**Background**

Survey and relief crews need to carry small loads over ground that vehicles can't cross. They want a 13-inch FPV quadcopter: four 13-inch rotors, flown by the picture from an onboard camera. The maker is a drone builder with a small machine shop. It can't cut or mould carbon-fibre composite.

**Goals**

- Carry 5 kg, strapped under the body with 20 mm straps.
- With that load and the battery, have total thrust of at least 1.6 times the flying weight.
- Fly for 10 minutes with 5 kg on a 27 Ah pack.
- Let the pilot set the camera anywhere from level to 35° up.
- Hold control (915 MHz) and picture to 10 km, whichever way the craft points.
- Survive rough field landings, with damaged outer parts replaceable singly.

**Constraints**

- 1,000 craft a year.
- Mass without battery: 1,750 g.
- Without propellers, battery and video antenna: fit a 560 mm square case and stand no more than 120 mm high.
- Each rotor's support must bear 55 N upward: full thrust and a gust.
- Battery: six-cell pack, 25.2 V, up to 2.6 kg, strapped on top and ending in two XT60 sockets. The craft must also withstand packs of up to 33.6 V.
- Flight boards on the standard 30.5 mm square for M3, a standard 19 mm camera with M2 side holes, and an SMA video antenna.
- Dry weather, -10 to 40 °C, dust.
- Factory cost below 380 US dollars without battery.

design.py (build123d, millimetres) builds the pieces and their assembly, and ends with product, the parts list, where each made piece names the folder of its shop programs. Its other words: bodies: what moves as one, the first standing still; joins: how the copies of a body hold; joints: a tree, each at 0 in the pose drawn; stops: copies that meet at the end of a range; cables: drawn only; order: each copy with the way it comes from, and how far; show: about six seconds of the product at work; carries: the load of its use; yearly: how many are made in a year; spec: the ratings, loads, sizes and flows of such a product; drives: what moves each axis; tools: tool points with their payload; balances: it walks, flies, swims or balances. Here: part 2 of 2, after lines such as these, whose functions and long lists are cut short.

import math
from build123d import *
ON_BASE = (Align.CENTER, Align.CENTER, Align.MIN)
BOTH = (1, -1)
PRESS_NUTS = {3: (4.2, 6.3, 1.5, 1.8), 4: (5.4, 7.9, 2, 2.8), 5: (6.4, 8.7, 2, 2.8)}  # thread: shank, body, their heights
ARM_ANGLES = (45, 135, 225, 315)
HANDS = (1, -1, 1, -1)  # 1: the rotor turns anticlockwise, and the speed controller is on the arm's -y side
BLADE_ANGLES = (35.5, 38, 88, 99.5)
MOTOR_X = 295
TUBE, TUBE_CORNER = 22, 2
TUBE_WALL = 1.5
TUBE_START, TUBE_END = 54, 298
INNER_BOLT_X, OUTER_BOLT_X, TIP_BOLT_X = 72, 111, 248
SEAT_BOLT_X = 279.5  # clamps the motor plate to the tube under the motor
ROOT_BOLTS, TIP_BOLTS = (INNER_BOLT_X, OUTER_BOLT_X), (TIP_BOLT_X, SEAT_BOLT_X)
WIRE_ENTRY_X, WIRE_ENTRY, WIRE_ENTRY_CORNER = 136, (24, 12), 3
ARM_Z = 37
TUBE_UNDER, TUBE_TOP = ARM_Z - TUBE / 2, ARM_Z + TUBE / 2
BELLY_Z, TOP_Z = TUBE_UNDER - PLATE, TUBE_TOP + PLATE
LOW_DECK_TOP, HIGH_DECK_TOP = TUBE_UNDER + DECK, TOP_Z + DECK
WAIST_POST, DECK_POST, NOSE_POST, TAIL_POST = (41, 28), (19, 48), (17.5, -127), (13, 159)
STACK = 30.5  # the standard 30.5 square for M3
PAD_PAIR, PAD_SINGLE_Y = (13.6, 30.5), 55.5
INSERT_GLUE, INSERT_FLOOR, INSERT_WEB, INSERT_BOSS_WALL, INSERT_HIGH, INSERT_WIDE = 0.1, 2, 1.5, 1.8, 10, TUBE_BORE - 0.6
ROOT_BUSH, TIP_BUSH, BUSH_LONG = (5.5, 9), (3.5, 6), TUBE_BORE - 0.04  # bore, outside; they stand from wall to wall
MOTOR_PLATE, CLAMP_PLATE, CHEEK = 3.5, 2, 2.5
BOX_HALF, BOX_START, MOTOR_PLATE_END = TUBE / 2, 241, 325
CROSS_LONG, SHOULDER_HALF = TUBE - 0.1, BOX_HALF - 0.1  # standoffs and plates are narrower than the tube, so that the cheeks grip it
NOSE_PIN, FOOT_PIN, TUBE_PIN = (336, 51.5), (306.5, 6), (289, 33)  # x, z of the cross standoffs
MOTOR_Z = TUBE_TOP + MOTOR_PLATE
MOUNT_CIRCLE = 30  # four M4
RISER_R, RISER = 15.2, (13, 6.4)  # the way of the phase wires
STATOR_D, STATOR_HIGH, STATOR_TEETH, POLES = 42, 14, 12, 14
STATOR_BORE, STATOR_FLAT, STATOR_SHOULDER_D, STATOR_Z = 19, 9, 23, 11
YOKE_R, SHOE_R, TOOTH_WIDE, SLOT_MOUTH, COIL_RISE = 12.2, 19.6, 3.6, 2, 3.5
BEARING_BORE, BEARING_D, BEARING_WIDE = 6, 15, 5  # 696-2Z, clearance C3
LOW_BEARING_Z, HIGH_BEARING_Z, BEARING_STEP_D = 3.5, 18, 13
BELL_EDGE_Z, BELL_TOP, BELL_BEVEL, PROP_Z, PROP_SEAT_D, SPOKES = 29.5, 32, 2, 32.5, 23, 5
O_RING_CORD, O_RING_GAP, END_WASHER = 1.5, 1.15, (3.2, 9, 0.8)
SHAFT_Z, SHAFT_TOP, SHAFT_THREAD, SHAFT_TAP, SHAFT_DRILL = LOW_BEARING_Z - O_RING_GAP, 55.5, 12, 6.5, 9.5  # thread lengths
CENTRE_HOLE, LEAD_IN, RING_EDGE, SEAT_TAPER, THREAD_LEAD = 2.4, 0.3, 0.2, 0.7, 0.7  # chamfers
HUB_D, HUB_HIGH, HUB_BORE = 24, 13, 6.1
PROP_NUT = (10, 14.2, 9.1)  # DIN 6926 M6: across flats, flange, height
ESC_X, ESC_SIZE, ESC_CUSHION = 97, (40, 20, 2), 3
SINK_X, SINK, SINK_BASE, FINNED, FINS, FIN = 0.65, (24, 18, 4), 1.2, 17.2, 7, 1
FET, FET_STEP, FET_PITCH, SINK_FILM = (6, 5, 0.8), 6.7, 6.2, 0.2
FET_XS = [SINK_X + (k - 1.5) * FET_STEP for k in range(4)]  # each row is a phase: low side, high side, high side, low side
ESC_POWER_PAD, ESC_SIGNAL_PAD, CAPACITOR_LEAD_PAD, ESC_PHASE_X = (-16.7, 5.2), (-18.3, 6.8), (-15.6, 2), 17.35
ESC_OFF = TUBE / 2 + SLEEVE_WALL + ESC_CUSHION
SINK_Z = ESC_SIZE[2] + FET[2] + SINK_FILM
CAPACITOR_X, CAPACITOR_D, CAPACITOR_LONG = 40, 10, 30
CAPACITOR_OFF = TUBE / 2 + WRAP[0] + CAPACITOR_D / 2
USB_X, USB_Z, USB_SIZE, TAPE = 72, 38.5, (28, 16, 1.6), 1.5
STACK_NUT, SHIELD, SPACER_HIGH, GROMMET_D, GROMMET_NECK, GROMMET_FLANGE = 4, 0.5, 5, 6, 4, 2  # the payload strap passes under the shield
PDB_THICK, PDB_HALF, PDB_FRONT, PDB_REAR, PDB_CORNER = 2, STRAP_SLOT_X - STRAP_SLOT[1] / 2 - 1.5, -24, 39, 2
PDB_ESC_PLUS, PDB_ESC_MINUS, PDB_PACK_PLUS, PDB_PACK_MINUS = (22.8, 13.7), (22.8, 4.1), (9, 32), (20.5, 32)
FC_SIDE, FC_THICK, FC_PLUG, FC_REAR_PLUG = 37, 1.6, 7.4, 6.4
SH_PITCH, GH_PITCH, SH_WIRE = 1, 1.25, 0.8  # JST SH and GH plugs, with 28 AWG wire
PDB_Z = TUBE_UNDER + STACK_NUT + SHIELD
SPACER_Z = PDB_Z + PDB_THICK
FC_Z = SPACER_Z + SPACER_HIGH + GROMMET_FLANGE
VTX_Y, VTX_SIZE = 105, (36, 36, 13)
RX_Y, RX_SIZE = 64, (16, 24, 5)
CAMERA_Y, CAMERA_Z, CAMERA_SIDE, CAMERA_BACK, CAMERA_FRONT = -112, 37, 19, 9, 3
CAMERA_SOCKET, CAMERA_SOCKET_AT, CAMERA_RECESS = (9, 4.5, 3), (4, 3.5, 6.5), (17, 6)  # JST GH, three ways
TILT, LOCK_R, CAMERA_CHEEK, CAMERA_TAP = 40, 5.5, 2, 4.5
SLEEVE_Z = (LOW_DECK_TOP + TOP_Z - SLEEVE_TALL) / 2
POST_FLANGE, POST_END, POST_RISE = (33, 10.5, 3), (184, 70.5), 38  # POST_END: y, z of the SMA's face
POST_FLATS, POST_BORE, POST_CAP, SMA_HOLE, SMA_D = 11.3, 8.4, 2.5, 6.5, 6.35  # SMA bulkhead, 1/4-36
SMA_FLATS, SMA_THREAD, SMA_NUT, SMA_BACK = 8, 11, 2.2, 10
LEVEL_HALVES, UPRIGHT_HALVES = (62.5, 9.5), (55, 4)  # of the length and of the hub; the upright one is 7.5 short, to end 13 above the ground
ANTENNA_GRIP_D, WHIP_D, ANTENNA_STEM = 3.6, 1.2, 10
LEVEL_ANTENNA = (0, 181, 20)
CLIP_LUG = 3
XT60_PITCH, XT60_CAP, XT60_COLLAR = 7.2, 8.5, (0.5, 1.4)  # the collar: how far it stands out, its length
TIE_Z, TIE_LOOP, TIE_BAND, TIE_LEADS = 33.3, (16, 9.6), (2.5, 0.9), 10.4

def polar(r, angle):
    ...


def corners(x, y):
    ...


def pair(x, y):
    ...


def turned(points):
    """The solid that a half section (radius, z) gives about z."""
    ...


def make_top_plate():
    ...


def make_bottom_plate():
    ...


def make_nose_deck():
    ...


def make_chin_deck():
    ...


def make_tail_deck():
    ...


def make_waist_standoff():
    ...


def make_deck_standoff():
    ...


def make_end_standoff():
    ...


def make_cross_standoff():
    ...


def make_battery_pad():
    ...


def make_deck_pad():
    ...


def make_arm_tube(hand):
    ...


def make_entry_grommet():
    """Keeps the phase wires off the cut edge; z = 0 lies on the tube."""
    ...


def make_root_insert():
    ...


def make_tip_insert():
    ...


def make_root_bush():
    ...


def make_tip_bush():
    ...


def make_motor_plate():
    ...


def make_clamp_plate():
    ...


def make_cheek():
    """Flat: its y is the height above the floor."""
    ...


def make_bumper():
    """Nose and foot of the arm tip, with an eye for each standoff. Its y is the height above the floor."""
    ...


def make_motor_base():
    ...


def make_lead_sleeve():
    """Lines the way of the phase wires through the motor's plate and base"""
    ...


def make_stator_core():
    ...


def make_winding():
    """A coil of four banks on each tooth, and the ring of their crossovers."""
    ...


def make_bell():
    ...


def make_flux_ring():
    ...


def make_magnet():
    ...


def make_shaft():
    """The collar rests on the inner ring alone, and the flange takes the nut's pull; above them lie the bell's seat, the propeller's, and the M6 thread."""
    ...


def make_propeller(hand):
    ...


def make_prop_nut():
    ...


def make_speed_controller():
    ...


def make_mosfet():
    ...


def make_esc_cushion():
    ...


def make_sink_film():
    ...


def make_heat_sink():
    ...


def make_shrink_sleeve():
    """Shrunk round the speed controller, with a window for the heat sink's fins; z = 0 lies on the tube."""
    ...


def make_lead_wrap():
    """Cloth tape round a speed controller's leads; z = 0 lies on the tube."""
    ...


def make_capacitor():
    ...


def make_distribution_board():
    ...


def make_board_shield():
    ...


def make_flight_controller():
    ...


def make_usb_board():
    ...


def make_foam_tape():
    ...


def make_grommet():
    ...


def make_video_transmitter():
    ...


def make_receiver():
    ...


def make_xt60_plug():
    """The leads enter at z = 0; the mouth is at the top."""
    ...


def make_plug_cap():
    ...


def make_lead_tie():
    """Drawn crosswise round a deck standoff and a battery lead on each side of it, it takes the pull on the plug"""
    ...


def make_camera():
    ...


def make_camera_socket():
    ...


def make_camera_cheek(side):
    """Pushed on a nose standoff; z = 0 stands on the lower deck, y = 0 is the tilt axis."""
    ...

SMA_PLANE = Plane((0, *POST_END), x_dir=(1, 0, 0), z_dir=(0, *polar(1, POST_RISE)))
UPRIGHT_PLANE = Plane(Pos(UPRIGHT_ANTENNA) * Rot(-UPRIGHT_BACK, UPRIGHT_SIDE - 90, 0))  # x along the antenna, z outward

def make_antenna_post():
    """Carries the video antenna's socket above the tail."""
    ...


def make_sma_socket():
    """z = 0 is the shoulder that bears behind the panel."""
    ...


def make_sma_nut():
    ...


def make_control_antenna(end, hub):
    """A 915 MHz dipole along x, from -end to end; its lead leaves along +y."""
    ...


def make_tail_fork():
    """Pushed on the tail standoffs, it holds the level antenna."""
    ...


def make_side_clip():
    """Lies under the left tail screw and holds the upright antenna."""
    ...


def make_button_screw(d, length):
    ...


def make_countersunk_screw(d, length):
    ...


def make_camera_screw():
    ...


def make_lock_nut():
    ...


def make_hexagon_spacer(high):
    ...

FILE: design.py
def make_press_nut(d):
    shank, body, high, deep = PRESS_NUTS[d]
    with BuildPart() as nut:  # the shank's knurl, which bites into the hole, is drawn plain
        add(turned([(d / 2, -deep), (shank / 2, -deep), (shank / 2, 0), (body / 2, 0), (body / 2, high - 0.3), (body / 2 - 0.3, high), (d / 2, high)]))
    return nut.part


def make_ring(bore, outside, high, broken=None):
    """broken: the diameter whose edges are chamfered."""
    with BuildPart() as ring:
        Cylinder(outside / 2, high, align=ON_BASE)
        Hole(bore / 2)
        if broken:
            chamfer([e for e in ring.edges().filter_by(GeomType.CIRCLE) if math.isclose(2 * e.radius, broken)], RING_EDGE)
    return ring.part


def make_o_ring():
    with BuildPart() as ring:
        Torus((BEARING_BORE + O_RING_CORD) / 2, O_RING_CORD / 2)
    return ring.part


# ---------------------------------------------------------------- places

UPSIDE_DOWN = Rot(180, 0, 0)
ARMS = [Rot(0, 0, angle) for angle in ARM_ANGLES]
MOTORS = [arm * Pos(MOTOR_X, 0, MOTOR_Z) for arm in ARMS]
ROTORS = [motor * Rot(0, 0, blade - angle) for motor, blade, angle in zip(MOTORS, BLADE_ANGLES, ARM_ANGLES)]
FLANKS = [arm * Pos(0, 0, ARM_Z) * Rot(90 * hand, 0, 0) for arm, hand in zip(ARMS, HANDS)]  # z points out of the tube's waist side
ESCS = [flank * Pos(ESC_X, 0, ESC_OFF) for flank in FLANKS]
FET_PLACES = [(x, k * FET_PITCH) for k in (-1, 0, 1) for x in FET_XS]
PINS = (NOSE_PIN, FOOT_PIN, TUBE_PIN)
STACK_PLACES = corners(STACK / 2, STACK / 2)
DECK_POSTS = corners(*DECK_POST)
END_POSTS = pair(*NOSE_POST) + pair(*TAIL_POST)
USB_PLACE = ARMS[3] * Pos(USB_X, -TUBE / 2, USB_Z) * Rot(90, 0, 0)
LEFT_PLUG = Location(Plane((-50, 125, 33), x_dir=(-0.85, -0.48, 0.22), z_dir=(-0.48, 0.87, 0.12)))
RIGHT_PLUG = Location(Plane((31, 104, 15), x_dir=(0.45, -0.45, -0.77), z_dir=(0.03, 0.87, -0.49)))
CAMERA_PLACE = Pos(0, CAMERA_Y, CAMERA_Z)

if __name__ == "__main__":
    tail_deck, pad, entry_grommet, lead_tie, plug_cap = make_tail_deck(), make_battery_pad(), make_entry_grommet(), make_lead_tie(), make_plug_cap()
    waist_standoff, deck_standoff, end_standoff, cross_standoff = make_waist_standoff(), make_deck_standoff(), make_end_standoff(), make_cross_standoff()
    tubes, propellers = {h: make_arm_tube(h) for h in BOTH}, {h: make_propeller(h) for h in BOTH}
    root_insert, tip_insert, root_bush, tip_bush = make_root_insert(), make_tip_insert(), make_root_bush(), make_tip_bush()
    motor_plate, clamp_plate, cheek, bumper = make_motor_plate(), make_clamp_plate(), make_cheek(), make_bumper()
    base, core, winding, bell, flux_ring, magnet, shaft = make_motor_base(), make_stator_core(), make_winding(), make_bell(), make_flux_ring(), make_magnet(), make_shaft()
    outer_ring, inner_ring = make_ring(9.4, BEARING_D, BEARING_WIDE, BEARING_D), make_ring(BEARING_BORE, 8.9, BEARING_WIDE, BEARING_BORE)
    o_ring, end_washer, prop_nut, lead_sleeve = make_o_ring(), make_ring(*END_WASHER), make_prop_nut(), make_lead_sleeve()
    esc, mosfet, sink, sleeve, wrap, capacitor = make_speed_controller(), make_mosfet(), make_heat_sink(), make_shrink_sleeve(), make_lead_wrap(), make_capacitor()
    grommet, spacer, nut, lock_nut = make_grommet(), make_hexagon_spacer(SPACER_HIGH), make_hexagon_spacer(STACK_NUT), make_lock_nut()
    cushion, film, deck_pad, plug, camera_screw = make_esc_cushion(), make_sink_film(), make_deck_pad(), make_xt60_plug(), make_camera_screw()
    m3 = {length: make_button_screw(3, length) for length in (6, 8, 10, 12, 25, 30)}
    inner_bolt, outer_bolt = make_button_screw(4, 30), make_button_screw(5, 30)
    tip_bolt, motor_screw = make_countersunk_screw(3, 30), make_countersunk_screw(4, 10)
    press_nuts = {d: make_press_nut(d) for d in PRESS_NUTS}
    tail_screw_z = HIGH_DECK_TOP + POST_FLANGE[2]

    assembly = Compound(children=[
        Pos(0, 0, BELLY_Z) * make_bottom_plate(),  # Bottom plate-1
        Pos(0, 0, TUBE_TOP) * make_top_plate(),  # Top plate-1
        Pos(0, 0, TUBE_UNDER) * make_chin_deck(),  # Chin deck-1
        Pos(0, 0, TOP_Z) * make_nose_deck(),  # Nose deck-1
        *[Pos(0, 0, z) * tail_deck for z in (TUBE_UNDER, TOP_Z)],  # Tail deck
        *[Pos(*p, TUBE_UNDER) * waist_standoff for p in corners(*WAIST_POST)],  # Waist standoff
        *[Pos(*p, LOW_DECK_TOP) * deck_standoff for p in DECK_POSTS],  # Deck standoff
        *[Pos(*p, LOW_DECK_TOP) * end_standoff for p in END_POSTS],  # End standoff
        *[Pos(*p, z) * turn * m3[8] for z, turn in ((BELLY_Z, UPSIDE_DOWN), (TOP_Z, Rot())) for p in corners(*WAIST_POST)],  # Waist screw
        *[Pos(*p, z) * turn * m3[10] for z, turn in ((BELLY_Z, UPSIDE_DOWN), (HIGH_DECK_TOP, Rot())) for p in DECK_POSTS],  # Deck screw
        *[Pos(*p, TUBE_UNDER) * UPSIDE_DOWN * m3[8] for p in END_POSTS],  # End screw
        *[Pos(*p, HIGH_DECK_TOP) * m3[8] for p in pair(*NOSE_POST)],  # End screw
        *[Pos(*p, tail_screw_z + lug) * m3[12] for p, lug in zip(pair(*TAIL_POST), (0, CLIP_LUG))],  # Tail screw
        *[Pos(*p, TOP_Z) * pad for p in corners(*PAD_PAIR)],  # Battery pad
        *[Pos(0, side * PAD_SINGLE_Y, HIGH_DECK_TOP) * deck_pad for side in BOTH],  # Deck pad
        *[arm * Pos(0, 0, ARM_Z) * tubes[1] for arm in ARMS[0::2]],  # Right-entry tube
        *[arm * Pos(0, 0, ARM_Z) * tubes[-1] for arm in ARMS[1::2]],  # Left-entry tube
        *[arm * Pos(0, 0, TUBE_UNDER + TUBE_WALL + INSERT_GLUE) * root_insert for arm in ARMS],  # Root insert
        *[arm * Pos(0, 0, TUBE_UNDER + TUBE_WALL + INSERT_GLUE) * tip_insert for arm in ARMS],  # Tip insert
        *[arm * Pos(x, 0, ARM_Z - BUSH_LONG / 2) * root_bush for arm in ARMS for x in ROOT_BOLTS],  # Root bush
        *[arm * Pos(x, 0, ARM_Z - BUSH_LONG / 2) * tip_bush for arm in ARMS for x in TIP_BOLTS],  # Tip bush
        *[arm * Pos(INNER_BOLT_X, 0, BELLY_Z) * UPSIDE_DOWN * inner_bolt for arm in ARMS],  # Inner arm bolt
        *[arm * Pos(OUTER_BOLT_X, 0, BELLY_Z) * UPSIDE_DOWN * outer_bolt for arm in ARMS],  # Outer arm bolt
        *[arm * Pos(INNER_BOLT_X, 0, TOP_Z) * press_nuts[4] for arm in ARMS],  # Inner press nut
        *[arm * Pos(OUTER_BOLT_X, 0, TOP_Z) * press_nuts[5] for arm in ARMS],  # Outer press nut
        *[arm * Pos(0, 0, TUBE_TOP) * motor_plate for arm in ARMS],  # Motor plate
        *[arm * Pos(0, 0, TUBE_UNDER - CLAMP_PLATE) * clamp_plate for arm in ARMS],  # Clamp plate
        *[arm * Pos(TIP_BOLT_X, 0, MOTOR_Z) * tip_bolt for arm in ARMS],  # Tip bolt
        *[arm * Pos(TIP_BOLT_X, 0, TUBE_UNDER - CLAMP_PLATE) * UPSIDE_DOWN * press_nuts[3] for arm in ARMS],  # Tip press nut
        *[arm * Pos(SEAT_BOLT_X, 0, TUBE_UNDER - CLAMP_PLATE) * UPSIDE_DOWN * m3[30] for arm in ARMS],  # Seat bolt
        *[arm * Pos(SEAT_BOLT_X, 0, MOTOR_Z) * press_nuts[3] for arm in ARMS],  # Seat press nut
        *[arm * Pos(0, y, 0) * Rot(90, 0, 0) * cheek for arm in ARMS for y in (BOX_HALF + CHEEK, -BOX_HALF)],  # Cheek
        *[arm * Pos(0, BOX_HALF, 0) * Rot(90, 0, 0) * bumper for arm in ARMS],  # Bumper
        *[arm * Pos(x, CROSS_LONG / 2, z) * Rot(90, 0, 0) * cross_standoff for arm in ARMS for x, z in PINS],  # Cross standoff
        *[arm * Pos(x, side * (BOX_HALF + CHEEK), z) * Rot(-90 * side, 0, 0) * m3[8] for arm in ARMS for side in BOTH for x, z in PINS],  # Cheek screw
        *[motor * base for motor in MOTORS],  # Motor base
        *[motor * lead_sleeve for motor in MOTORS],  # Lead sleeve
        *[motor * Pos(0, 0, STATOR_Z) * core for motor in MOTORS],  # Stator core
        *[motor * Pos(0, 0, STATOR_Z) * winding for motor in MOTORS],  # Winding
        *[motor * Pos(0, 0, z) * outer_ring for motor in MOTORS for z in (LOW_BEARING_Z, HIGH_BEARING_Z)],  # Bearing outer ring
        *[motor * Pos(0, 0, z) * inner_ring for motor in MOTORS for z in (LOW_BEARING_Z, HIGH_BEARING_Z)],  # Bearing inner ring
        *[motor * Pos(*polar(MOUNT_CIRCLE / 2, 45 + 90 * k), -MOTOR_PLATE) * UPSIDE_DOWN * motor_screw for motor in MOTORS for k in range(4)],  # Motor screw
        *[rotor * bell for rotor in ROTORS],  # Bell
        *[rotor * flux_ring for rotor in ROTORS],  # Flux ring
        *[rotor * Pos(0, 0, STATOR_Z) * Rot(0, 0, 360 * k / POLES) * magnet for rotor in ROTORS for k in range(POLES)],  # Magnet
        *[rotor * shaft for rotor in ROTORS],  # Shaft
        *[rotor * Pos(0, 0, SHAFT_Z + O_RING_GAP / 2) * o_ring for rotor in ROTORS],  # Preload O-ring
        *[rotor * Pos(0, 0, SHAFT_Z - END_WASHER[2]) * end_washer for rotor in ROTORS],  # Shaft washer
        *[rotor * Pos(0, 0, SHAFT_Z - END_WASHER[2]) * UPSIDE_DOWN * m3[6] for rotor in ROTORS],  # Shaft screw
        *[rotor * Pos(0, 0, PROP_Z) * propellers[1] for rotor in ROTORS[0::2]],  # Anticlockwise propeller
        *[rotor * Pos(0, 0, PROP_Z) * propellers[-1] for rotor in ROTORS[1::2]],  # Clockwise propeller
        *[rotor * Pos(0, 0, PROP_Z + HUB_HIGH) * prop_nut for rotor in ROTORS],  # Propeller nut
        *[place * esc for place in ESCS],  # Speed controller
        *[place * Pos(*p, ESC_SIZE[2]) * mosfet for place in ESCS for p in FET_PLACES],  # MOSFET
        *[place * Pos(SINK_X, 0, SINK_Z) * film for place in ESCS],  # Sink film
        *[place * Pos(SINK_X, 0, SINK_Z) * sink for place in ESCS],  # Heat sink
        *[place * cushion for place in ESCS],  # Controller cushion
        *[flank * Pos(ESC_X + SINK_X, 0, TUBE / 2) * sleeve for flank in FLANKS],  # Shrink sleeve
        *[flank * Pos(0, 0, TUBE / 2) * wrap for flank in FLANKS],  # Lead wrap
        *[flank * Pos(CAPACITOR_X, 0, CAPACITOR_OFF) * Rot(0, 90, 0) * capacitor for flank in FLANKS],  # Capacitor
        *[Pos(*p, BELLY_Z) * UPSIDE_DOWN * m3[25] for p in STACK_PLACES],  # Stack screw
        *[Pos(*p, TUBE_UNDER) * nut for p in STACK_PLACES],  # Stack nut
        Pos(0, 0, PDB_Z - SHIELD) * make_board_shield(),  # Board shield-1
        Pos(0, 0, PDB_Z) * make_distribution_board(),  # Distribution board-1
        *[Pos(*p, SPACER_Z) * spacer for p in STACK_PLACES],  # Stack spacer
        Pos(0, 0, FC_Z) * make_flight_controller(),  # Flight controller-1
        *[Pos(*p, FC_Z) * grommet for p in STACK_PLACES],  # Grommet
        *[Pos(*p, FC_Z + FC_THICK + GROMMET_FLANGE) * lock_nut for p in STACK_PLACES],  # Stack lock nut
        USB_PLACE * make_foam_tape(),  # Foam tape-1
        USB_PLACE * Pos(0, 0, TAPE) * make_usb_board(),  # USB board-1
        Pos(0, VTX_Y, LOW_DECK_TOP) * make_video_transmitter(),  # Video transmitter-1
        *[Pos(x, VTX_Y + y, TUBE_UNDER) * UPSIDE_DOWN * m3[8] for x, y in STACK_PLACES],  # Transmitter screw
        Pos(0, RX_Y, LOW_DECK_TOP) * make_receiver(),  # Receiver-1
        CAMERA_PLACE * make_camera(),  # Camera-1
        CAMERA_PLACE * Pos(CAMERA_SOCKET_AT) * make_camera_socket(),  # Camera socket-1
        Pos(0, CAMERA_Y, SLEEVE_Z) * make_camera_cheek(1),  # Left camera cheek-1
        Pos(0, CAMERA_Y, SLEEVE_Z) * make_camera_cheek(-1),  # Right camera cheek-1
        *[CAMERA_PLACE * Pos(side * (CAMERA_SIDE / 2 + CAMERA_CHEEK), y, 0) * Rot(0, 90 * side, 0) * camera_screw for side in BOTH for y in (0, LOCK_R)],  # Camera screw
        Pos() * make_antenna_post(),  # Antenna post-1
        Location(SMA_PLANE) * Pos(0, 0, -POST_CAP) * make_sma_socket(),  # SMA socket-1
        Location(SMA_PLANE) * make_sma_nut(),  # SMA nut-1
        Pos() * make_tail_fork(),  # Tail fork-1
        Pos() * make_side_clip(),  # Side clip-1
        Pos(LEVEL_ANTENNA) * Rot(0, 0, 180) * make_control_antenna(*LEVEL_HALVES),  # Control antenna-1
        Location(UPRIGHT_PLANE) * make_control_antenna(*UPRIGHT_HALVES),  # Short control antenna-1
        *[place * plug for place in (LEFT_PLUG, RIGHT_PLUG)],  # Battery plug
        *[place * plug_cap for place in (LEFT_PLUG, RIGHT_PLUG)],  # Plug cap
        *[Pos(*p, TIE_Z) * Rot(0, 0, turn) * lead_tie for p, turn in zip(pair(*DECK_POST), (180, 0))],  # Lead tie
        *[flank * Pos(WIRE_ENTRY_X, 0, TUBE / 2) * entry_grommet for flank in FLANKS],  # Entry grommet
    ])

# ---------------------------------------------------------------- product

CARBON, CARBON_LOOK = "phenolic laminate", "#4b4b4d plastic"
BLACK, BLACK_METAL, BRIGHT = "#262626 plastic", "#2c2c2e anodised aluminium", "stainless steel"
XT60_UNIT, CAMERA_UNIT = "XT60H male plug 60 A with sheath", "19 mm analogue low-light FPV camera, 1500 lines, 5 V 0.2 A"
EACH_ARM = range(len(ARM_ANGLES))


def made(folder, material, finish, **more):
    return {"folder": folder, "material": material, "finish": finish, **more}


def bought(name, finish, material=None, grams=None, **more):
    return {"bought": name, "finish": finish, **({"material": material, "grams": grams} if material else {}), **more}


def thread(d, pitch, start, end, male=False):
    return {"male": male, "d": d, "pitch": pitch, "from": list(start), "to": list(end)}


def press_nut(d, *look):
    _, _, high, deep = PRESS_NUTS[d]
    return bought(f"knurled press nut M{d} for laminate", *look, threads=[thread(d, {3: 0.5, 4: 0.7, 5: 0.8}[d], (0, 0, high), (0, 0, -deep))])


def copies(piece, count, k=0):
    """The names of the k-th set of that many copies."""
    return [f"{piece}-{k * count + n + 1}" for n in range(count)]


def handed(k, first, second):
    return f"{first if HANDS[k] > 0 else second}-{k // 2 + 1}"


def tube_of(k):
    return handed(k, "Right-entry tube", "Left-entry tube")


def propeller_of(k):
    return handed(k, "Anticlockwise propeller", "Clockwise propeller")


def at(place, *point):
    return [round(v, 2) for v in (place * Pos(*point)).position]


def way(place, *direction):
    return [round(v, 4) for v in ((place * Pos(*direction)).position - place.position).normalized()]


# A bought unit's material is that of its case
pieces = {
    "Bottom plate": made("bottom_plate", "FR4", CARBON_LOOK),
    "Top plate": made("top_plate", "FR4", CARBON_LOOK),
    "Nose deck": made("nose_deck", CARBON, CARBON_LOOK),
    "Chin deck": made("chin_deck", CARBON, CARBON_LOOK),
    "Tail deck": made("tail_deck", CARBON, CARBON_LOOK),
    "Right-entry tube": made("right_entry_tube", CARBON, CARBON_LOOK),
    "Left-entry tube": made("left_entry_tube", CARBON, CARBON_LOOK),
    "Motor plate": made("motor_plate", CARBON, CARBON_LOOK),
    "Clamp plate": made("clamp_plate", CARBON, CARBON_LOOK),
    "Cheek": made("cheek", CARBON, CARBON_LOOK),
    "Root insert": made("root_insert", "PA6-GF30", BLACK),
    "Tip insert": made("tip_insert", "PA6-GF30", BLACK),
    "Root bush": made("root_bush", "aluminium 6061-T6", BLACK_METAL),
    "Tip bush": made("tip_bush", "aluminium 6061-T6", BLACK_METAL),
    "Bumper": made("bumper", "TPU", "#343434 plastic"),
    "Waist standoff": made("waist_standoff", "aluminium 6061-T6", BLACK_METAL),
    "Deck standoff": made("deck_standoff", "aluminium 6061-T6", BLACK_METAL),
    "End standoff": made("end_standoff", "aluminium 6061-T6", BLACK_METAL),
    "Cross standoff": made("cross_standoff", "aluminium 6061-T6", BLACK_METAL),
    "Battery pad": made("battery_pad", "rubber EPDM", "black rubber"),
    "Deck pad": made("deck_pad", "rubber EPDM", "black rubber"),
    "Board shield": made("board_shield", "PC", BLACK),
    "Motor base": made("motor_base", "aluminium 6061-T6", BLACK_METAL),
    "Bell": made("bell", "aluminium 7075-T6", "#3c3c3f anodised aluminium"),
    "Flux ring": made("flux_ring", "mild steel S235", "#3c3c3f paint"),
    "Shaft": made("shaft", "stainless steel 420", BRIGHT),
    "Anticlockwise propeller": made("anticlockwise_propeller", "PA6-GF30", "#444446 plastic"),
    "Clockwise propeller": made("clockwise_propeller", "PA6-GF30", "#444446 plastic"),
    "Heat sink": made("heat_sink", "aluminium 6063-T6", BLACK_METAL),
    "Speed controller": made("speed_controller", "FR4", BLACK),
    "Distribution board": made("distribution_board", "FR4", BLACK),
    "Flight controller": made("flight_controller", "FR4", BLACK),
    "USB board": made("usb_board", "FR4", BLACK),
    "Left camera cheek": made("left_camera_cheek", "PA12", BLACK),
    "Right camera cheek": made("right_camera_cheek", "PA12", BLACK),
    "Antenna post": made("antenna_post", "PA12", "#343434 plastic"),
    "Tail fork": made("tail_fork", "PA12", BLACK),
    "Side clip": made("side_clip", "PA12", BLACK),
    "Stator core": bought("4214 stator core, 12 teeth, 0.2 mm laminations, epoxy coated", "#2f7d4a paint", "electrical steel M270-35A", 56),
    "Winding": bought("enamelled copper wire, wound for 660 rpm/V, 79 A", "#a2452b paint", "copper", 42),
    "Magnet": bought("N52SH arc magnet 14 x 8 x 1.4", "nickel", "steel", 1.2),
    "Bearing outer ring": bought("BEARING 696", BRIGHT),  # 2Z, C3: the aluminium seat closes it in the cold
    "Bearing inner ring": bought("BEARING 696", BRIGHT),
    "Preload O-ring": bought("ORING 6x1.5", "black rubber"),
    "Shaft washer": bought("ISO7093 M3 large washer", BRIGHT, "stainless steel 304", 0.35),
    "Propeller nut": bought("DIN6926 M6 flanged nylon-insert lock nut", BRIGHT, "stainless steel 304", 3.6, threads=[thread(6, 1, (0, 0, 0), (0, 0, PROP_NUT[2] - 0.5))]),
    "MOSFET": bought("TPW1R306PL MOSFET 60 V 0.95 milliohm, 5 x 6, with a metal top for cooling", BLACK, "bakelite", 0.1),
    "Sink film": bought("insulating thermal adhesive tape 0.2 mm, 150 C", "#d8d8d8 plastic", "PET", 0.15),
    "Controller cushion": bought("closed-cell silicone foam tape 20 x 3, adhesive both sides, 200 C", "black rubber", "foam", 1),
    "Shrink sleeve": bought("polyolefin heat-shrink sleeve 20 mm, 125 C", "#303030 plastic", "TPE", 0.6),
    "Lead sleeve": bought("adhesive-lined heat-shrink sleeve 10 mm", BLACK, "TPE", 0.2),
    "Entry grommet": bought("oval rubber grommet 24 x 12 for a 1.5 wall", "black rubber", "rubber EPDM", 0.3),
    "Lead tie": bought("nylon cable tie 2.5 mm", BLACK, "PA6", 0.2),
    "Lead wrap": bought("cloth harness tape 19 mm", "#2e2e2e plastic", "fabric", 1.5),
    "Capacitor": bought("low-ESR electrolytic capacitor 470 uF 63 V, 10 x 30", "#1b1b1d plastic", "aluminium 1050-H14", 4),
    "Foam tape": bought("double-sided foam tape 1.5 mm", "black rubber", "foam", 0.2),
    "Grommet": bought("silicone damping grommet M3", "#6f9bd8 plastic", "silicone", 0.12),
    "Stack spacer": bought("nylon hexagon standoff M3 x 5, tapped through", BLACK, "PA6", 0.15, threads=[thread(3, 0.5, (0, 0, 0), (0, 0, SPACER_HIGH))]),
    "Video transmitter": bought("video transmitter 4.9 to 6.2 GHz, 3 W output, 12 V 1.2 A, finned case", BLACK_METAL, "aluminium 6061-T6", 26,
                                threads=[thread(3, 0.5, (x, y, 0), (x, y, 8)) for x, y in STACK_PLACES]),
    "Receiver": bought("915 MHz diversity receiver 5 V 0.1 A, sleeved", "#4a4a4a plastic", "ABS", 2.5),
    "Camera": bought(CAMERA_UNIT, "#1e1e1e plastic", "ABS", 8,
                     threads=[thread(2, 0.4, (s * CAMERA_SIDE / 2, y, 0), (s * (CAMERA_SIDE / 2 - CAMERA_TAP), y, 0)) for s in BOTH for y in (0, LOCK_R)]),
    "Camera socket": bought(CAMERA_UNIT, "#e6dfc8 plastic", "PA6", 0.1),
    "SMA socket": bought("SMA bulkhead socket on its coaxial lead", "brass", "brass C360", 3, threads=[thread(SMA_D, 0.706, (0, 0, 0), (0, 0, SMA_THREAD - 2), True)]),
    "SMA nut": bought("SMA panel nut 1/4-36", "brass", "brass C360", 0.5, threads=[thread(SMA_D, 0.706, (0, 0, 0), (0, 0, SMA_NUT))]),
    "Control antenna": bought("915 MHz T antenna 125 mm with coaxial lead", BLACK, "TPE", 2.5),
    "Short control antenna": bought("915 MHz T antenna 110 mm with coaxial lead", BLACK, "TPE", 2.3),
    "Battery plug": bought(XT60_UNIT, "#f0bd3c plastic", "PA6", 3.5),
    "Plug cap": bought(XT60_UNIT, "#333335 plastic", "PA6", 0.6),
    "Waist screw": bought("ISO7380 M3x8", BRIGHT),
    "Deck screw": bought("ISO7380 M3x10", BRIGHT),
    "End screw": bought("ISO7380 M3x8", BRIGHT),
    "Tail screw": bought("ISO7380 M3x12", BRIGHT),
    "Cheek screw": bought("ISO7380 M3x8", BRIGHT),
    "Transmitter screw": bought("ISO7380 M3x8", BRIGHT),
    "Shaft screw": bought("ISO7380 M3x6", BRIGHT),
    "Stack screw": bought("ISO7380 M3x25", BRIGHT),
    "Stack nut": bought("brass hexagon spacer nut M3 x 4, tapped through", "brass", "brass C360", 0.65, threads=[thread(3, 0.5, (0, 0, 0), (0, 0, STACK_NUT))]),
    "Stack lock nut": bought("ISO10511 M3", BRIGHT),
    "Inner arm bolt": bought("ISO7380 M4x30", "blackened steel"),
    "Outer arm bolt": bought("ISO7380 M5x30", "blackened steel"),
    "Inner press nut": press_nut(4, "brass", "brass C360", 0.8),
    "Outer press nut": press_nut(5, BRIGHT, "stainless steel 304", 0.9),
    "Tip press nut": press_nut(3, BRIGHT, "stainless steel 304", 0.4),
    "Seat press nut": press_nut(3, BRIGHT, "stainless steel 304", 0.4),
    "Seat bolt": bought("ISO7380 M3x30", BRIGHT),
    "Tip bolt": bought("ISO10642 M3x30", BRIGHT),
    "Motor screw": bought("ISO10642 M4x10", BRIGHT),
    "Camera screw": bought("ISO4762 M2x6 with nylon patch", "blackened steel"),  # DIN 267-28; fitted dry, as the camera's case is ABS
}

bodies = {"frame": ["Bottom plate-1"], "camera": ["Camera-1", "Camera socket-1", *copies("Camera screw", 4)]}
# All screws in metal go in with medium thread lock; only those in the motors are listed
# The coils are wound tight on their teeth
joins = [*[[f"Lead tie-{n}", f"Deck standoff-{n}", "tie"] for n in (1, 2)],
         ["Foam tape-1", tube_of(3), "glue"], ["USB board-1", "Foam tape-1", "glue"], ["Receiver-1", "Tail deck-1", "glue"],
         ["Control antenna-1", "Tail fork-1", "snap"], ["Short control antenna-1", "Side clip-1", "snap"],
         ["Deck pad-1", "Tail deck-2", "glue"], ["Deck pad-2", "Nose deck-1", "glue"],
         *[[name, "Top plate-1", "glue"] for name in copies("Battery pad", 4)]]
joints = [{"name": "camera tilt", "type": "hinge", "on": "frame", "moves": "camera", "at": [0, CAMERA_Y, CAMERA_Z], "axis": [-1, 0, 0],
           "range": [0, TILT], "holds_by": ["Camera-1", "Left camera cheek-1"]}]
drives = []

for k in EACH_ARM:
    n, rotor = k + 1, f"rotor {k + 1}"
    bodies[rotor] = [f"Bell-{n}", f"Flux ring-{n}", f"Shaft-{n}", f"Preload O-ring-{n}", f"Shaft washer-{n}", f"Shaft screw-{n}", f"Propeller nut-{n}",
                     propeller_of(k), *copies("Magnet", POLES, k), *copies("Bearing inner ring", 2, k)]
    joints.append({"name": rotor, "type": "hinge", "on": "frame", "moves": rotor, "at": at(MOTORS[k], 0, 0, STATOR_Z), "axis": [0, 0, HANDS[k]]})
    # 660 rpm/V is 0.0145 N m/A: 1.1 N m at the controller's limit of 79 A, where the propeller gives about 45 N at 8,700 rpm; 16,600 rpm unloaded on 25.2 V
    drives.append({"joint": rotor, "by": [f"Stator core-{n}", f"Flux ring-{n}"], "rated": 0.7, "peak": 1.1, "speed": 16600 * 6, "brake": False})
    joins += [[f"Inner press nut-{n}", "Top plate-1", "press"], [f"Outer press nut-{n}", "Top plate-1", "press"], [f"Tip press nut-{n}", f"Clamp plate-{n}", "press"],
              [f"Stator core-{n}", f"Motor base-{n}", "glue"], [f"Winding-{n}", f"Stator core-{n}", "tie"], [f"Lead sleeve-{n}", f"Motor plate-{n}", "glue"],
              [f"Seat press nut-{n}", f"Motor plate-{n}", "press"],
              *[[f"{end} insert-{n}", name, "glue"] for end in ("Root", "Tip") for name in (tube_of(k), *copies(f"{end} bush", 2, k))],  # epoxy
              [f"Shaft-{n}", f"Bell-{n}", "press"],  # with retaining compound
              [f"Flux ring-{n}", f"Bell-{n}", "glue"], [f"Shaft screw-{n}", f"Shaft-{n}", "glue"],  # thread lock
              *[[name, f"Motor base-{n}", "press"] for name in copies("Bearing outer ring", 2, k)],  # with retaining compound
              *[[name, f"Motor base-{n}", "glue"] for name in copies("Motor screw", 4, k)],  # thread lock
              *[[name, f"Flux ring-{n}", "glue"] for name in copies("Magnet", POLES, k)],
              *[[name, f"Speed controller-{n}", "solder"] for name in copies("MOSFET", len(FET_PLACES), k)],
              *[[f"Sink film-{n}", name, "glue"] for name in (f"Heat sink-{n}", *copies("MOSFET", len(FET_PLACES), k))],
              *[[f"Controller cushion-{n}", f"{name}-{n}", "glue"] for name in ("Speed controller", "Shrink sleeve")],
              [f"Shrink sleeve-{n}", tube_of(k), "glue"],
              [f"Lead wrap-{n}", tube_of(k), "glue"], [f"Capacitor-{n}", f"Lead wrap-{n}", "glue"]]


def cable(d, finish, *stations):
    """stations: (point, direction), on the frame unless a body's name comes first."""
    through = [[*(station[:-2] or ["frame"]), list(station[-2]), [round(v, 4) for v in Vector(*station[-1]).normalized()]] for station in stations]
    return {"d": d, "finish": finish, "through": through}


def on(place, point, direction):
    return at(place, *point), way(place, *direction)


def beside(k, x, off, up, dx=1, d_off=0, d_up=0):
    """A station of arm k: along it, off its axis toward the speed controller, and above it."""
    return on(FLANKS[k], (x, HANDS[k] * up, off), (dx, HANDS[k] * d_up, d_off))


# Supply rails, and what hangs on them:
# - Pack, 25.2 V (16.8 to 33.6): two XT60 in parallel, 12 AWG, to the distribution board; 125 A in laden flight, 316 A for seconds. Pulling them is the stop.
#   Its surge diodes stand off 36 V and clamp at 58 V; all that hangs on it bears 60 V or more. It has no fuse, whose blowing would drop the craft.
# - From there a 12 AWG pair to each speed controller (80 A, 90 A in bursts) and its capacitor, and three 14 AWG phases to its motor (79 A).
#   Each controller reads its shunt and holds the motor to 79 A on any pack, and stops a stalled motor. It loses about 4 W in laden flight
#   and 22 W at 79 A, which it bears for some 20 s; above 110 C it cuts the current back.
#   There is no encoder or brake: it reads back-EMF and brakes electrically. Three signal wires carry DShot, ground and its telemetry.
#   The flight controller sums the four currents, overlays amps and mAh on the video, and after 3 s above 180 A trims all four to spare the plugs.
# - Pack to the flight controller, 2 A through a 2 A fuse and two contacts a pole. Its 12 V 2 A rail feeds the video transmitter, its 5 V 3 A rail the camera.
#   That rail or USB, each through a diode, feeds the receiver and the 3.3 V rail (processor, inertial sensor, barometer, overlay chip, log memory).
# - Video: camera, overlay chip, transmitter, coaxial lead, SMA socket. Control: two antennas, receiver, serial port.
#   The radio's disarm switch and the lost-link failsafe stop all four drives.
# - At the flight controller each kind of lead has a JST plug of its own: motors SH 3, pack SH 4, USB SH 5, transmitter SH 6, receiver GH 4, camera ACH 3.
RED, DARK, WHITE = "#c8262c plastic", "black rubber", "#d8d8d8 plastic"
PACK_WIRE, ESC_WIRE, PHASE_WIRE, HARNESS, COAX = 4.2, 3.6, 3, 1.6, 1.2  # a harness is a twisted bundle of 30 AWG wires
PHASE_LANES, PHASE_UP = {-1: -4.8, 0: 4.8, 1: 7.9}, 2.8  # past the tip's bushes, above its bosses and the cross standoff
ESC_FACE, FC_EDGE, PLUG_Z = ESC_OFF + ESC_SIZE[2], FC_SIDE / 2 - 0.5, FC_Z + FC_THICK + 1.2
AFT, FORE, UP, DOWN = (0, 1, 0), (0, -1, 0), (0, 0, 1), (0, 0, -1)
cables = []
for k in EACH_ARM:
    hand, (sx, sy) = HANDS[k], corners(1, 1)[k]
    lay, pad_x = SPACER_Z + ESC_WIRE / 2, ESC_X + ESC_POWER_PAD[0]
    cables += [
        cable(ESC_WIRE, RED, ((sx * PDB_ESC_PLUS[0], sy * PDB_ESC_PLUS[1], lay), (sx, 0.05 * sy, 0)), beside(k, 40, 15.4, -3.4, d_off=0.1),
              beside(k, 69, 17.8, 4.2 * hand, d_up=0.15 * hand), beside(k, pad_x, ESC_FACE + ESC_WIRE / 2, ESC_POWER_PAD[1] * hand)),
        cable(ESC_WIRE, DARK, ((sx * PDB_ESC_MINUS[0], sy * PDB_ESC_MINUS[1], lay), (sx, 0.4 * sy, 0)), beside(k, 40, 20.6, -3.6),
              beside(k, 69, 18.8, -4.2 * hand, d_off=-0.1, d_up=-0.15 * hand), beside(k, pad_x, ESC_FACE + ESC_WIRE / 2, -ESC_POWER_PAD[1] * hand)),
        cable(HARNESS, WHITE, ((sx * FC_EDGE, sy * FC_PLUG, PLUG_Z), (sx, 0, 0)), beside(k, 38, 18, 4), beside(k, 56, 15, 2.5 + 2 * hand, d_off=-0.15),
              beside(k, 70, ESC_OFF - HARNESS / 2, 1 + 2.5 * hand, d_up=0.2 * hand), beside(k, ESC_X - ESC_SIZE[0] / 2, ESC_OFF - HARNESS / 2, ESC_SIGNAL_PAD[1] * hand, d_up=0.4 * hand)),
        *[cable(1.2, DARK, beside(k, CAPACITOR_X + CAPACITOR_LONG, CAPACITOR_OFF, 2.5 * pole, d_off=-0.3), beside(k, 76.5, 25.5, 2.3 * pole, d_off=-1.3),
                beside(k, ESC_X + CAPACITOR_LEAD_PAD[0], ESC_FACE + 0.3, CAPACITOR_LEAD_PAD[1] * pole, d_off=-1.8)) for pole in BOTH],
        *[cable(PHASE_WIRE, DARK, beside(k, ESC_X + ESC_PHASE_X, ESC_FACE + PHASE_WIRE / 2, n * FET_PITCH),
                beside(k, WIRE_ENTRY_X - 9, 17, n * 3.8, d_off=-0.25), beside(k, WIRE_ENTRY_X + 2, 10.5, n * 3.3, d_off=-0.7),
                beside(k, WIRE_ENTRY_X + 14, 6.3, n * 3.3), *[beside(k, x, PHASE_LANES[n], PHASE_UP) for x in TIP_BOLTS],
                beside(k, TUBE_END + 2, n * 3.3, 1.5),
                beside(k, MOTOR_X + RISER_R, n * 3.2, MOTOR_Z - ARM_Z - MOTOR_PLATE + 0.5, 0, d_up=1),
                beside(k, MOTOR_X + RISER_R, n * 3.2, MOTOR_Z - ARM_Z + STATOR_Z - COIL_RISE, 0, d_up=1)) for n in (-1, 0, 1)]]
PACK_Z, POLE = SPACER_Z + PACK_WIRE / 2, XT60_PITCH / 2
SH_WAYS, GH_WAYS = ([(k - 1.5) * pitch for k in range(4)] for pitch in (SH_PITCH, GH_PITCH))
RX_Z = LOW_DECK_TOP + RX_SIZE[2] - 1.5


def battery_lead(side, pole, plug, *between):
    """pole: 1 for the minus lead, which passes outside the standoff."""
    x, y = PDB_PACK_MINUS if pole > 0 else PDB_PACK_PLUS
    tie = ((side * (DECK_POST[0] + pole * TIE_LEADS / 2), DECK_POST[1], TIE_Z), AFT)
    return cable(PACK_WIRE, DARK if pole > 0 else RED, ((side * x, y, PACK_Z), (0.3 * side, 1, 0)), tie, *between,
                 on(plug, (pole * POLE, 0, -XT60_CAP), UP), on(plug, (pole * POLE, 0, 0), UP))


def feed_lead(x, colour):
    """From the distribution board's socket, in a half circle, up to the flight controller's."""
    low = SPACER_Z + PLUG_Z - FC_Z - FC_THICK
    r = (PLUG_Z - low) / 2
    bend = [((x - FC_PLUG, PDB_FRONT - 1 - r * s, low + r * (1 - c)), (0, -c, s)) for c, s in (polar(1, angle) for angle in range(0, 181, 45))]
    return cable(SH_WIRE, colour, ((x - FC_PLUG, PDB_FRONT + 0.5, low), FORE), *bend, ((x - FC_PLUG, -FC_EDGE, PLUG_Z), AFT))


def over_transmitter(x):
    """An antenna's lead rises from the receiver, and stays under the way of the battery strap."""
    start, front, top = RX_Y + RX_SIZE[1] / 2, VTX_Y - VTX_SIZE[1] / 2, LOW_DECK_TOP + VTX_SIZE[2] + 2
    return ((x, start, RX_Z), AFT), ((x, (start + front) / 2, (RX_Z + top) / 2), (0, 0.2, 1)), ((x, front + 1, top), AFT)


cables += [
    battery_lead(-1, 1, LEFT_PLUG, ((-31.5, 72, 33), (-0.25, 1, 0)), ((-38, 96, 32.5), (-0.36, 1, 0))),
    battery_lead(-1, -1, LEFT_PLUG, ((-19.5, 70, 33), (-0.22, 1, 0)), ((-25, 90, 32.5), (-0.36, 1, -0.05))),
    battery_lead(1, 1, RIGHT_PLUG, ((29.6, 69, 30), (0.15, 1, -0.35))),
    battery_lead(1, -1, RIGHT_PLUG, ((21, 69, 36), (0.45, 1, 0)), ((28.6, 85, 31.5), (0.25, 1, -0.6))),
    *[feed_lead(x, colour) for x, colour in zip(SH_WAYS, (RED, RED, DARK, DARK))],
    cable(HARNESS, "#d9a520 plastic", ((0, -FC_EDGE, PLUG_Z), FORE), ((-4, -50, 38), (-0.3, -1, -0.1)), ((-12, -72, 36), FORE),
          ("camera", at(CAMERA_PLACE * Pos(CAMERA_SOCKET_AT), 0, CAMERA_SOCKET[1] / 2, 0), FORE)),
    cable(HARNESS, DARK, ((FC_PLUG, -FC_EDGE, PLUG_Z), FORE), ((20, -39, 39.5), (1, -1.2, 0)), on(USB_PLACE, (0.5 - USB_SIZE[0] / 2, 0, TAPE + USB_SIZE[2] + 1.2), (1, 0, 0))),
    cable(HARNESS, DARK, ((FC_REAR_PLUG, FC_EDGE, PLUG_Z), AFT), ((3, 55, 39), (-0.1, 1, -0.1)), ((1, 74, 36), (-0.1, 1, -0.25)), ((1, VTX_Y - VTX_SIZE[1] / 2, 33), AFT)),
    *[cable(SH_WIRE, colour, ((x - FC_REAR_PLUG, FC_EDGE, PLUG_Z), AFT), ((x - 3, PDB_REAR, 36), (0.1, 1, -0.45)), ((x - 2, RX_Y - RX_SIZE[1] / 2, RX_Z), AFT))
      for x, colour in zip(GH_WAYS, (WHITE, WHITE, DARK, RED))],
    cable(2, DARK, ((0, VTX_Y + VTX_SIZE[1] / 2, 33), AFT), on(Location(SMA_PLANE), (0, 0, -48), UP), on(Location(SMA_PLANE), (0, 0, -POST_CAP - SMA_BACK), UP)),
    cable(COAX, DARK, *over_transmitter(-2), ((-2, 124, 42.5), (0, 1, -0.2)), ((-1.9, 146, 27), (0, 1, -0.9)),
          ((0, LEVEL_ANTENNA[1] - ANTENNA_STEM, LEVEL_ANTENNA[2]), AFT)),
    cable(COAX, DARK, *over_transmitter(-5), ((-15, 135, 44), (-0.2, 1, 0)), ((-21, 165, 45), (-0.2, 1, 0.1)), ((-26, 173, 53), (-0.5, 0, 1)),
          on(Location(UPRIGHT_PLANE), (0, ANTENNA_STEM, 0), FORE)),
]


def put(names, source=None, travel=30):
    return {"put": [names] if isinstance(names, str) else list(names), **({"from": list(source), "travel": travel} if source else {})}


def wound(name):
    return {"put": [name], "in_place": "wound"}


order = []
for k in EACH_ARM:
    n = k + 1
    outward, inward, left, right = (way(ARMS[k], *d) for d in ((1, 0, 0), (-1, 0, 0), (0, 1, 0), (0, -1, 0)))
    flank = way(FLANKS[k], *UP)
    bearings = list(zip(copies("Bearing outer ring", 2, k), copies("Bearing inner ring", 2, k)))
    cheeks, standoffs, cheek_screws = copies("Cheek", 2, k), copies("Cross standoff", 3, k), copies("Cheek screw", 6, k)
    order += [
        # The bell's teeth space the magnets; once the glue has set, the rotor is balanced to G6.3 with putty inside its rim.
        {"group": f"bell {n}", "steps": [put(f"Bell-{n}"), put(f"Shaft-{n}", DOWN, 40), put(f"Flux ring-{n}", DOWN), put(copies("Magnet", POLES, k), DOWN)]},
        {"group": f"stator {n}", "steps": [put(f"Stator core-{n}"), wound(f"Winding-{n}")]},
        {"group": f"seat {n}", "steps": [put(f"Motor plate-{n}"), put(f"Seat press nut-{n}", UP)]},
        {"group": f"motor {n}", "steps": [
            put(f"Motor base-{n}"), put(bearings[0], DOWN), put(bearings[1], UP), put(f"@stator {n}", UP), put(f"@bell {n}", UP, 40),
            put(f"Preload O-ring-{n}", DOWN), put(f"Shaft washer-{n}", DOWN), put(f"Shaft screw-{n}", DOWN),
            put(f"@seat {n}", DOWN), put(copies("Motor screw", 4, k), DOWN), put(f"Lead sleeve-{n}", DOWN)]},
        {"group": f"clamp {n}", "steps": [put(f"Clamp plate-{n}"), put(f"Tip press nut-{n}", DOWN)]},
        *[{"group": f"{end} tongue {n}", "steps": [put(f"{end} insert-{n}"), put(copies(f"{end} bush", 2, k), UP)]} for end in ("Root", "Tip")],
        {"group": f"controller {n}", "steps": [
            put(f"Speed controller-{n}"), put(copies("MOSFET", len(FET_PLACES), k), flank), put(f"Sink film-{n}", flank), put(f"Heat sink-{n}", flank),
            put(f"Controller cushion-{n}", way(FLANKS[k], *DOWN)), {"put": [f"Shrink sleeve-{n}"], "in_place": "threaded"}]},  # slipped over loose, then shrunk
        {"group": f"arm {n}", "steps": [
            put(tube_of(k)), put(f"Entry grommet-{n}", flank, 10), put(f"@Root tongue {n}", inward, 75), put(f"@Tip tongue {n}", outward, 75),
            put(f"@motor {n}", UP), put(f"@clamp {n}", DOWN), put(f"Tip bolt-{n}", UP, 40), put(f"Seat bolt-{n}", DOWN, 40),
            put(cheeks[1], right), put(standoffs, left, 40), put(cheek_screws[3:], right), put(f"Bumper-{n}", left, 40),
            put(cheeks[0], left), put(cheek_screws[:3], left), put(f"@controller {n}", flank)]}]
deck_screws, waist_screws, end_screws, camera_screws = copies("Deck screw", 8), copies("Waist screw", 8), copies("End screw", 6), copies("Camera screw", 4)
pads = copies("Battery pad", 4) + copies("Deck pad", 2)
order += [
    {"group": "controller", "steps": [put("Flight controller-1"), put(copies("Grommet", 4), UP)]},
    {"group": "camera", "steps": [put(["Camera-1", "Camera socket-1"]), put("Left camera cheek-1", (1, 0, 0)), put(camera_screws[:2], (1, 0, 0)),
                                  put("Right camera cheek-1", (-1, 0, 0)), put(camera_screws[2:], (-1, 0, 0))]},
    {"group": "top", "steps": [put("Top plate-1"), put(copies("Inner press nut", 4) + copies("Outer press nut", 4), UP)]},
    {"group": "post", "steps": [put("Antenna post-1"), put("SMA socket-1", way(Location(SMA_PLANE), *DOWN), 50), put("SMA nut-1", way(Location(SMA_PLANE), *UP))]},
    put("Bottom plate-1"), put(copies("Stack screw", 4), DOWN), put(copies("Stack nut", 4), UP), put("Board shield-1", UP), put("Distribution board-1", UP),
    put(copies("Stack spacer", 4), UP), put("@controller", UP), put(copies("Stack lock nut", 4), UP),
    put(["Chin deck-1", "Tail deck-1"], UP), put(copies("Deck standoff", 4), UP), put(deck_screws[:4], DOWN),
    put(copies("Waist standoff", 4), UP), put(waist_screws[:4], DOWN), put(copies("End standoff", 4), UP), put(end_screws[:4], DOWN),
    put("Video transmitter-1", UP), put(copies("Transmitter screw", 4), DOWN), put("Receiver-1", UP), {"put": copies("Lead tie", 2), "in_place": "tied"},
    put("@camera", UP), put("Tail fork-1", UP),
    # The arms drop on to their bolts, which stand up through the bottom plate and locate them; the bolts are run into the top plate's nuts last.
    put(copies("Inner arm bolt", 4) + copies("Outer arm bolt", 4), DOWN, 40), *[put(f"@arm {k + 1}", UP, 60) for k in EACH_ARM],
    put("@top", UP), put(waist_screws[4:], UP),
    put("Foam tape-1", way(USB_PLACE, *UP), 10), put("USB board-1", way(USB_PLACE, *UP), 10),
    *[wound(f"Lead wrap-{k + 1}") for k in EACH_ARM], put(copies("Capacitor", 4), UP),
    put("Nose deck-1", UP), put("Tail deck-2", UP), put(deck_screws[4:] + end_screws[4:], UP),
    put("@post", UP), put("Side clip-1", UP), put(copies("Tail screw", 2), UP),
    put("Control antenna-1", AFT, 20), put("Short control antenna-1", way(Location(UPRIGHT_PLANE), *UP), 12),
    put(["Battery plug-1", "Plug cap-1"], way(LEFT_PLUG, *UP)), put(["Battery plug-2", "Plug cap-2"], (1, 0, 0)),
    *[put(name, UP) for name in pads],
    put([propeller_of(k) for k in EACH_ARM], UP), put(copies("Propeller nut", 4), UP),
]

THRUST = 55  # newtons that each arm must bear: a rotor's 45 at the current limit, and a gust
product = {
    "name": "13-inch FPV quadcopter",
    "yearly": 1000,
    "pieces": pieces,
    "bodies": bodies,
    "joins": joins,
    "joints": joints,
    "stops": [{"joint": "camera tilt", "at": end, "between": ["Camera screw-2", "Left camera cheek-1"]} for end in (0, TILT)],
    "drives": drives,
    "tools": [{"on": "Bottom plate-1", "at": [0, 0, BELLY_Z], "payload_kg": 5}],
    "balances": True,
    "cables": cables,
    "order": order,
    "show": [{"move": {"camera tilt": 30}, "seconds": 1},
             {"move": {f"rotor {k + 1}": 360 for k in EACH_ARM}, "seconds": 1.5},
             {"move": {f"rotor {k + 1}": 3240 for k in EACH_ARM}, "seconds": 3, "steady": True},
             {"move": {"camera tilt": 0, **{f"rotor {k + 1}": 3600 for k in EACH_ARM}}, "seconds": 1}],
    "carries": [{"on": ["Bottom plate-1"], "newtons": 50}, {"on": pads, "newtons": 30}],
    "spec": {"size": [None, None, 120], "grams": 1750, "volts": 25.2, "mates": [["Bottom plate-1", f"holes {STACK}"]],
             "loads": [{"on": f"Shaft-{k + 1}", "newtons": THRUST, "way": list(UP)} for k in EACH_ARM]},
}
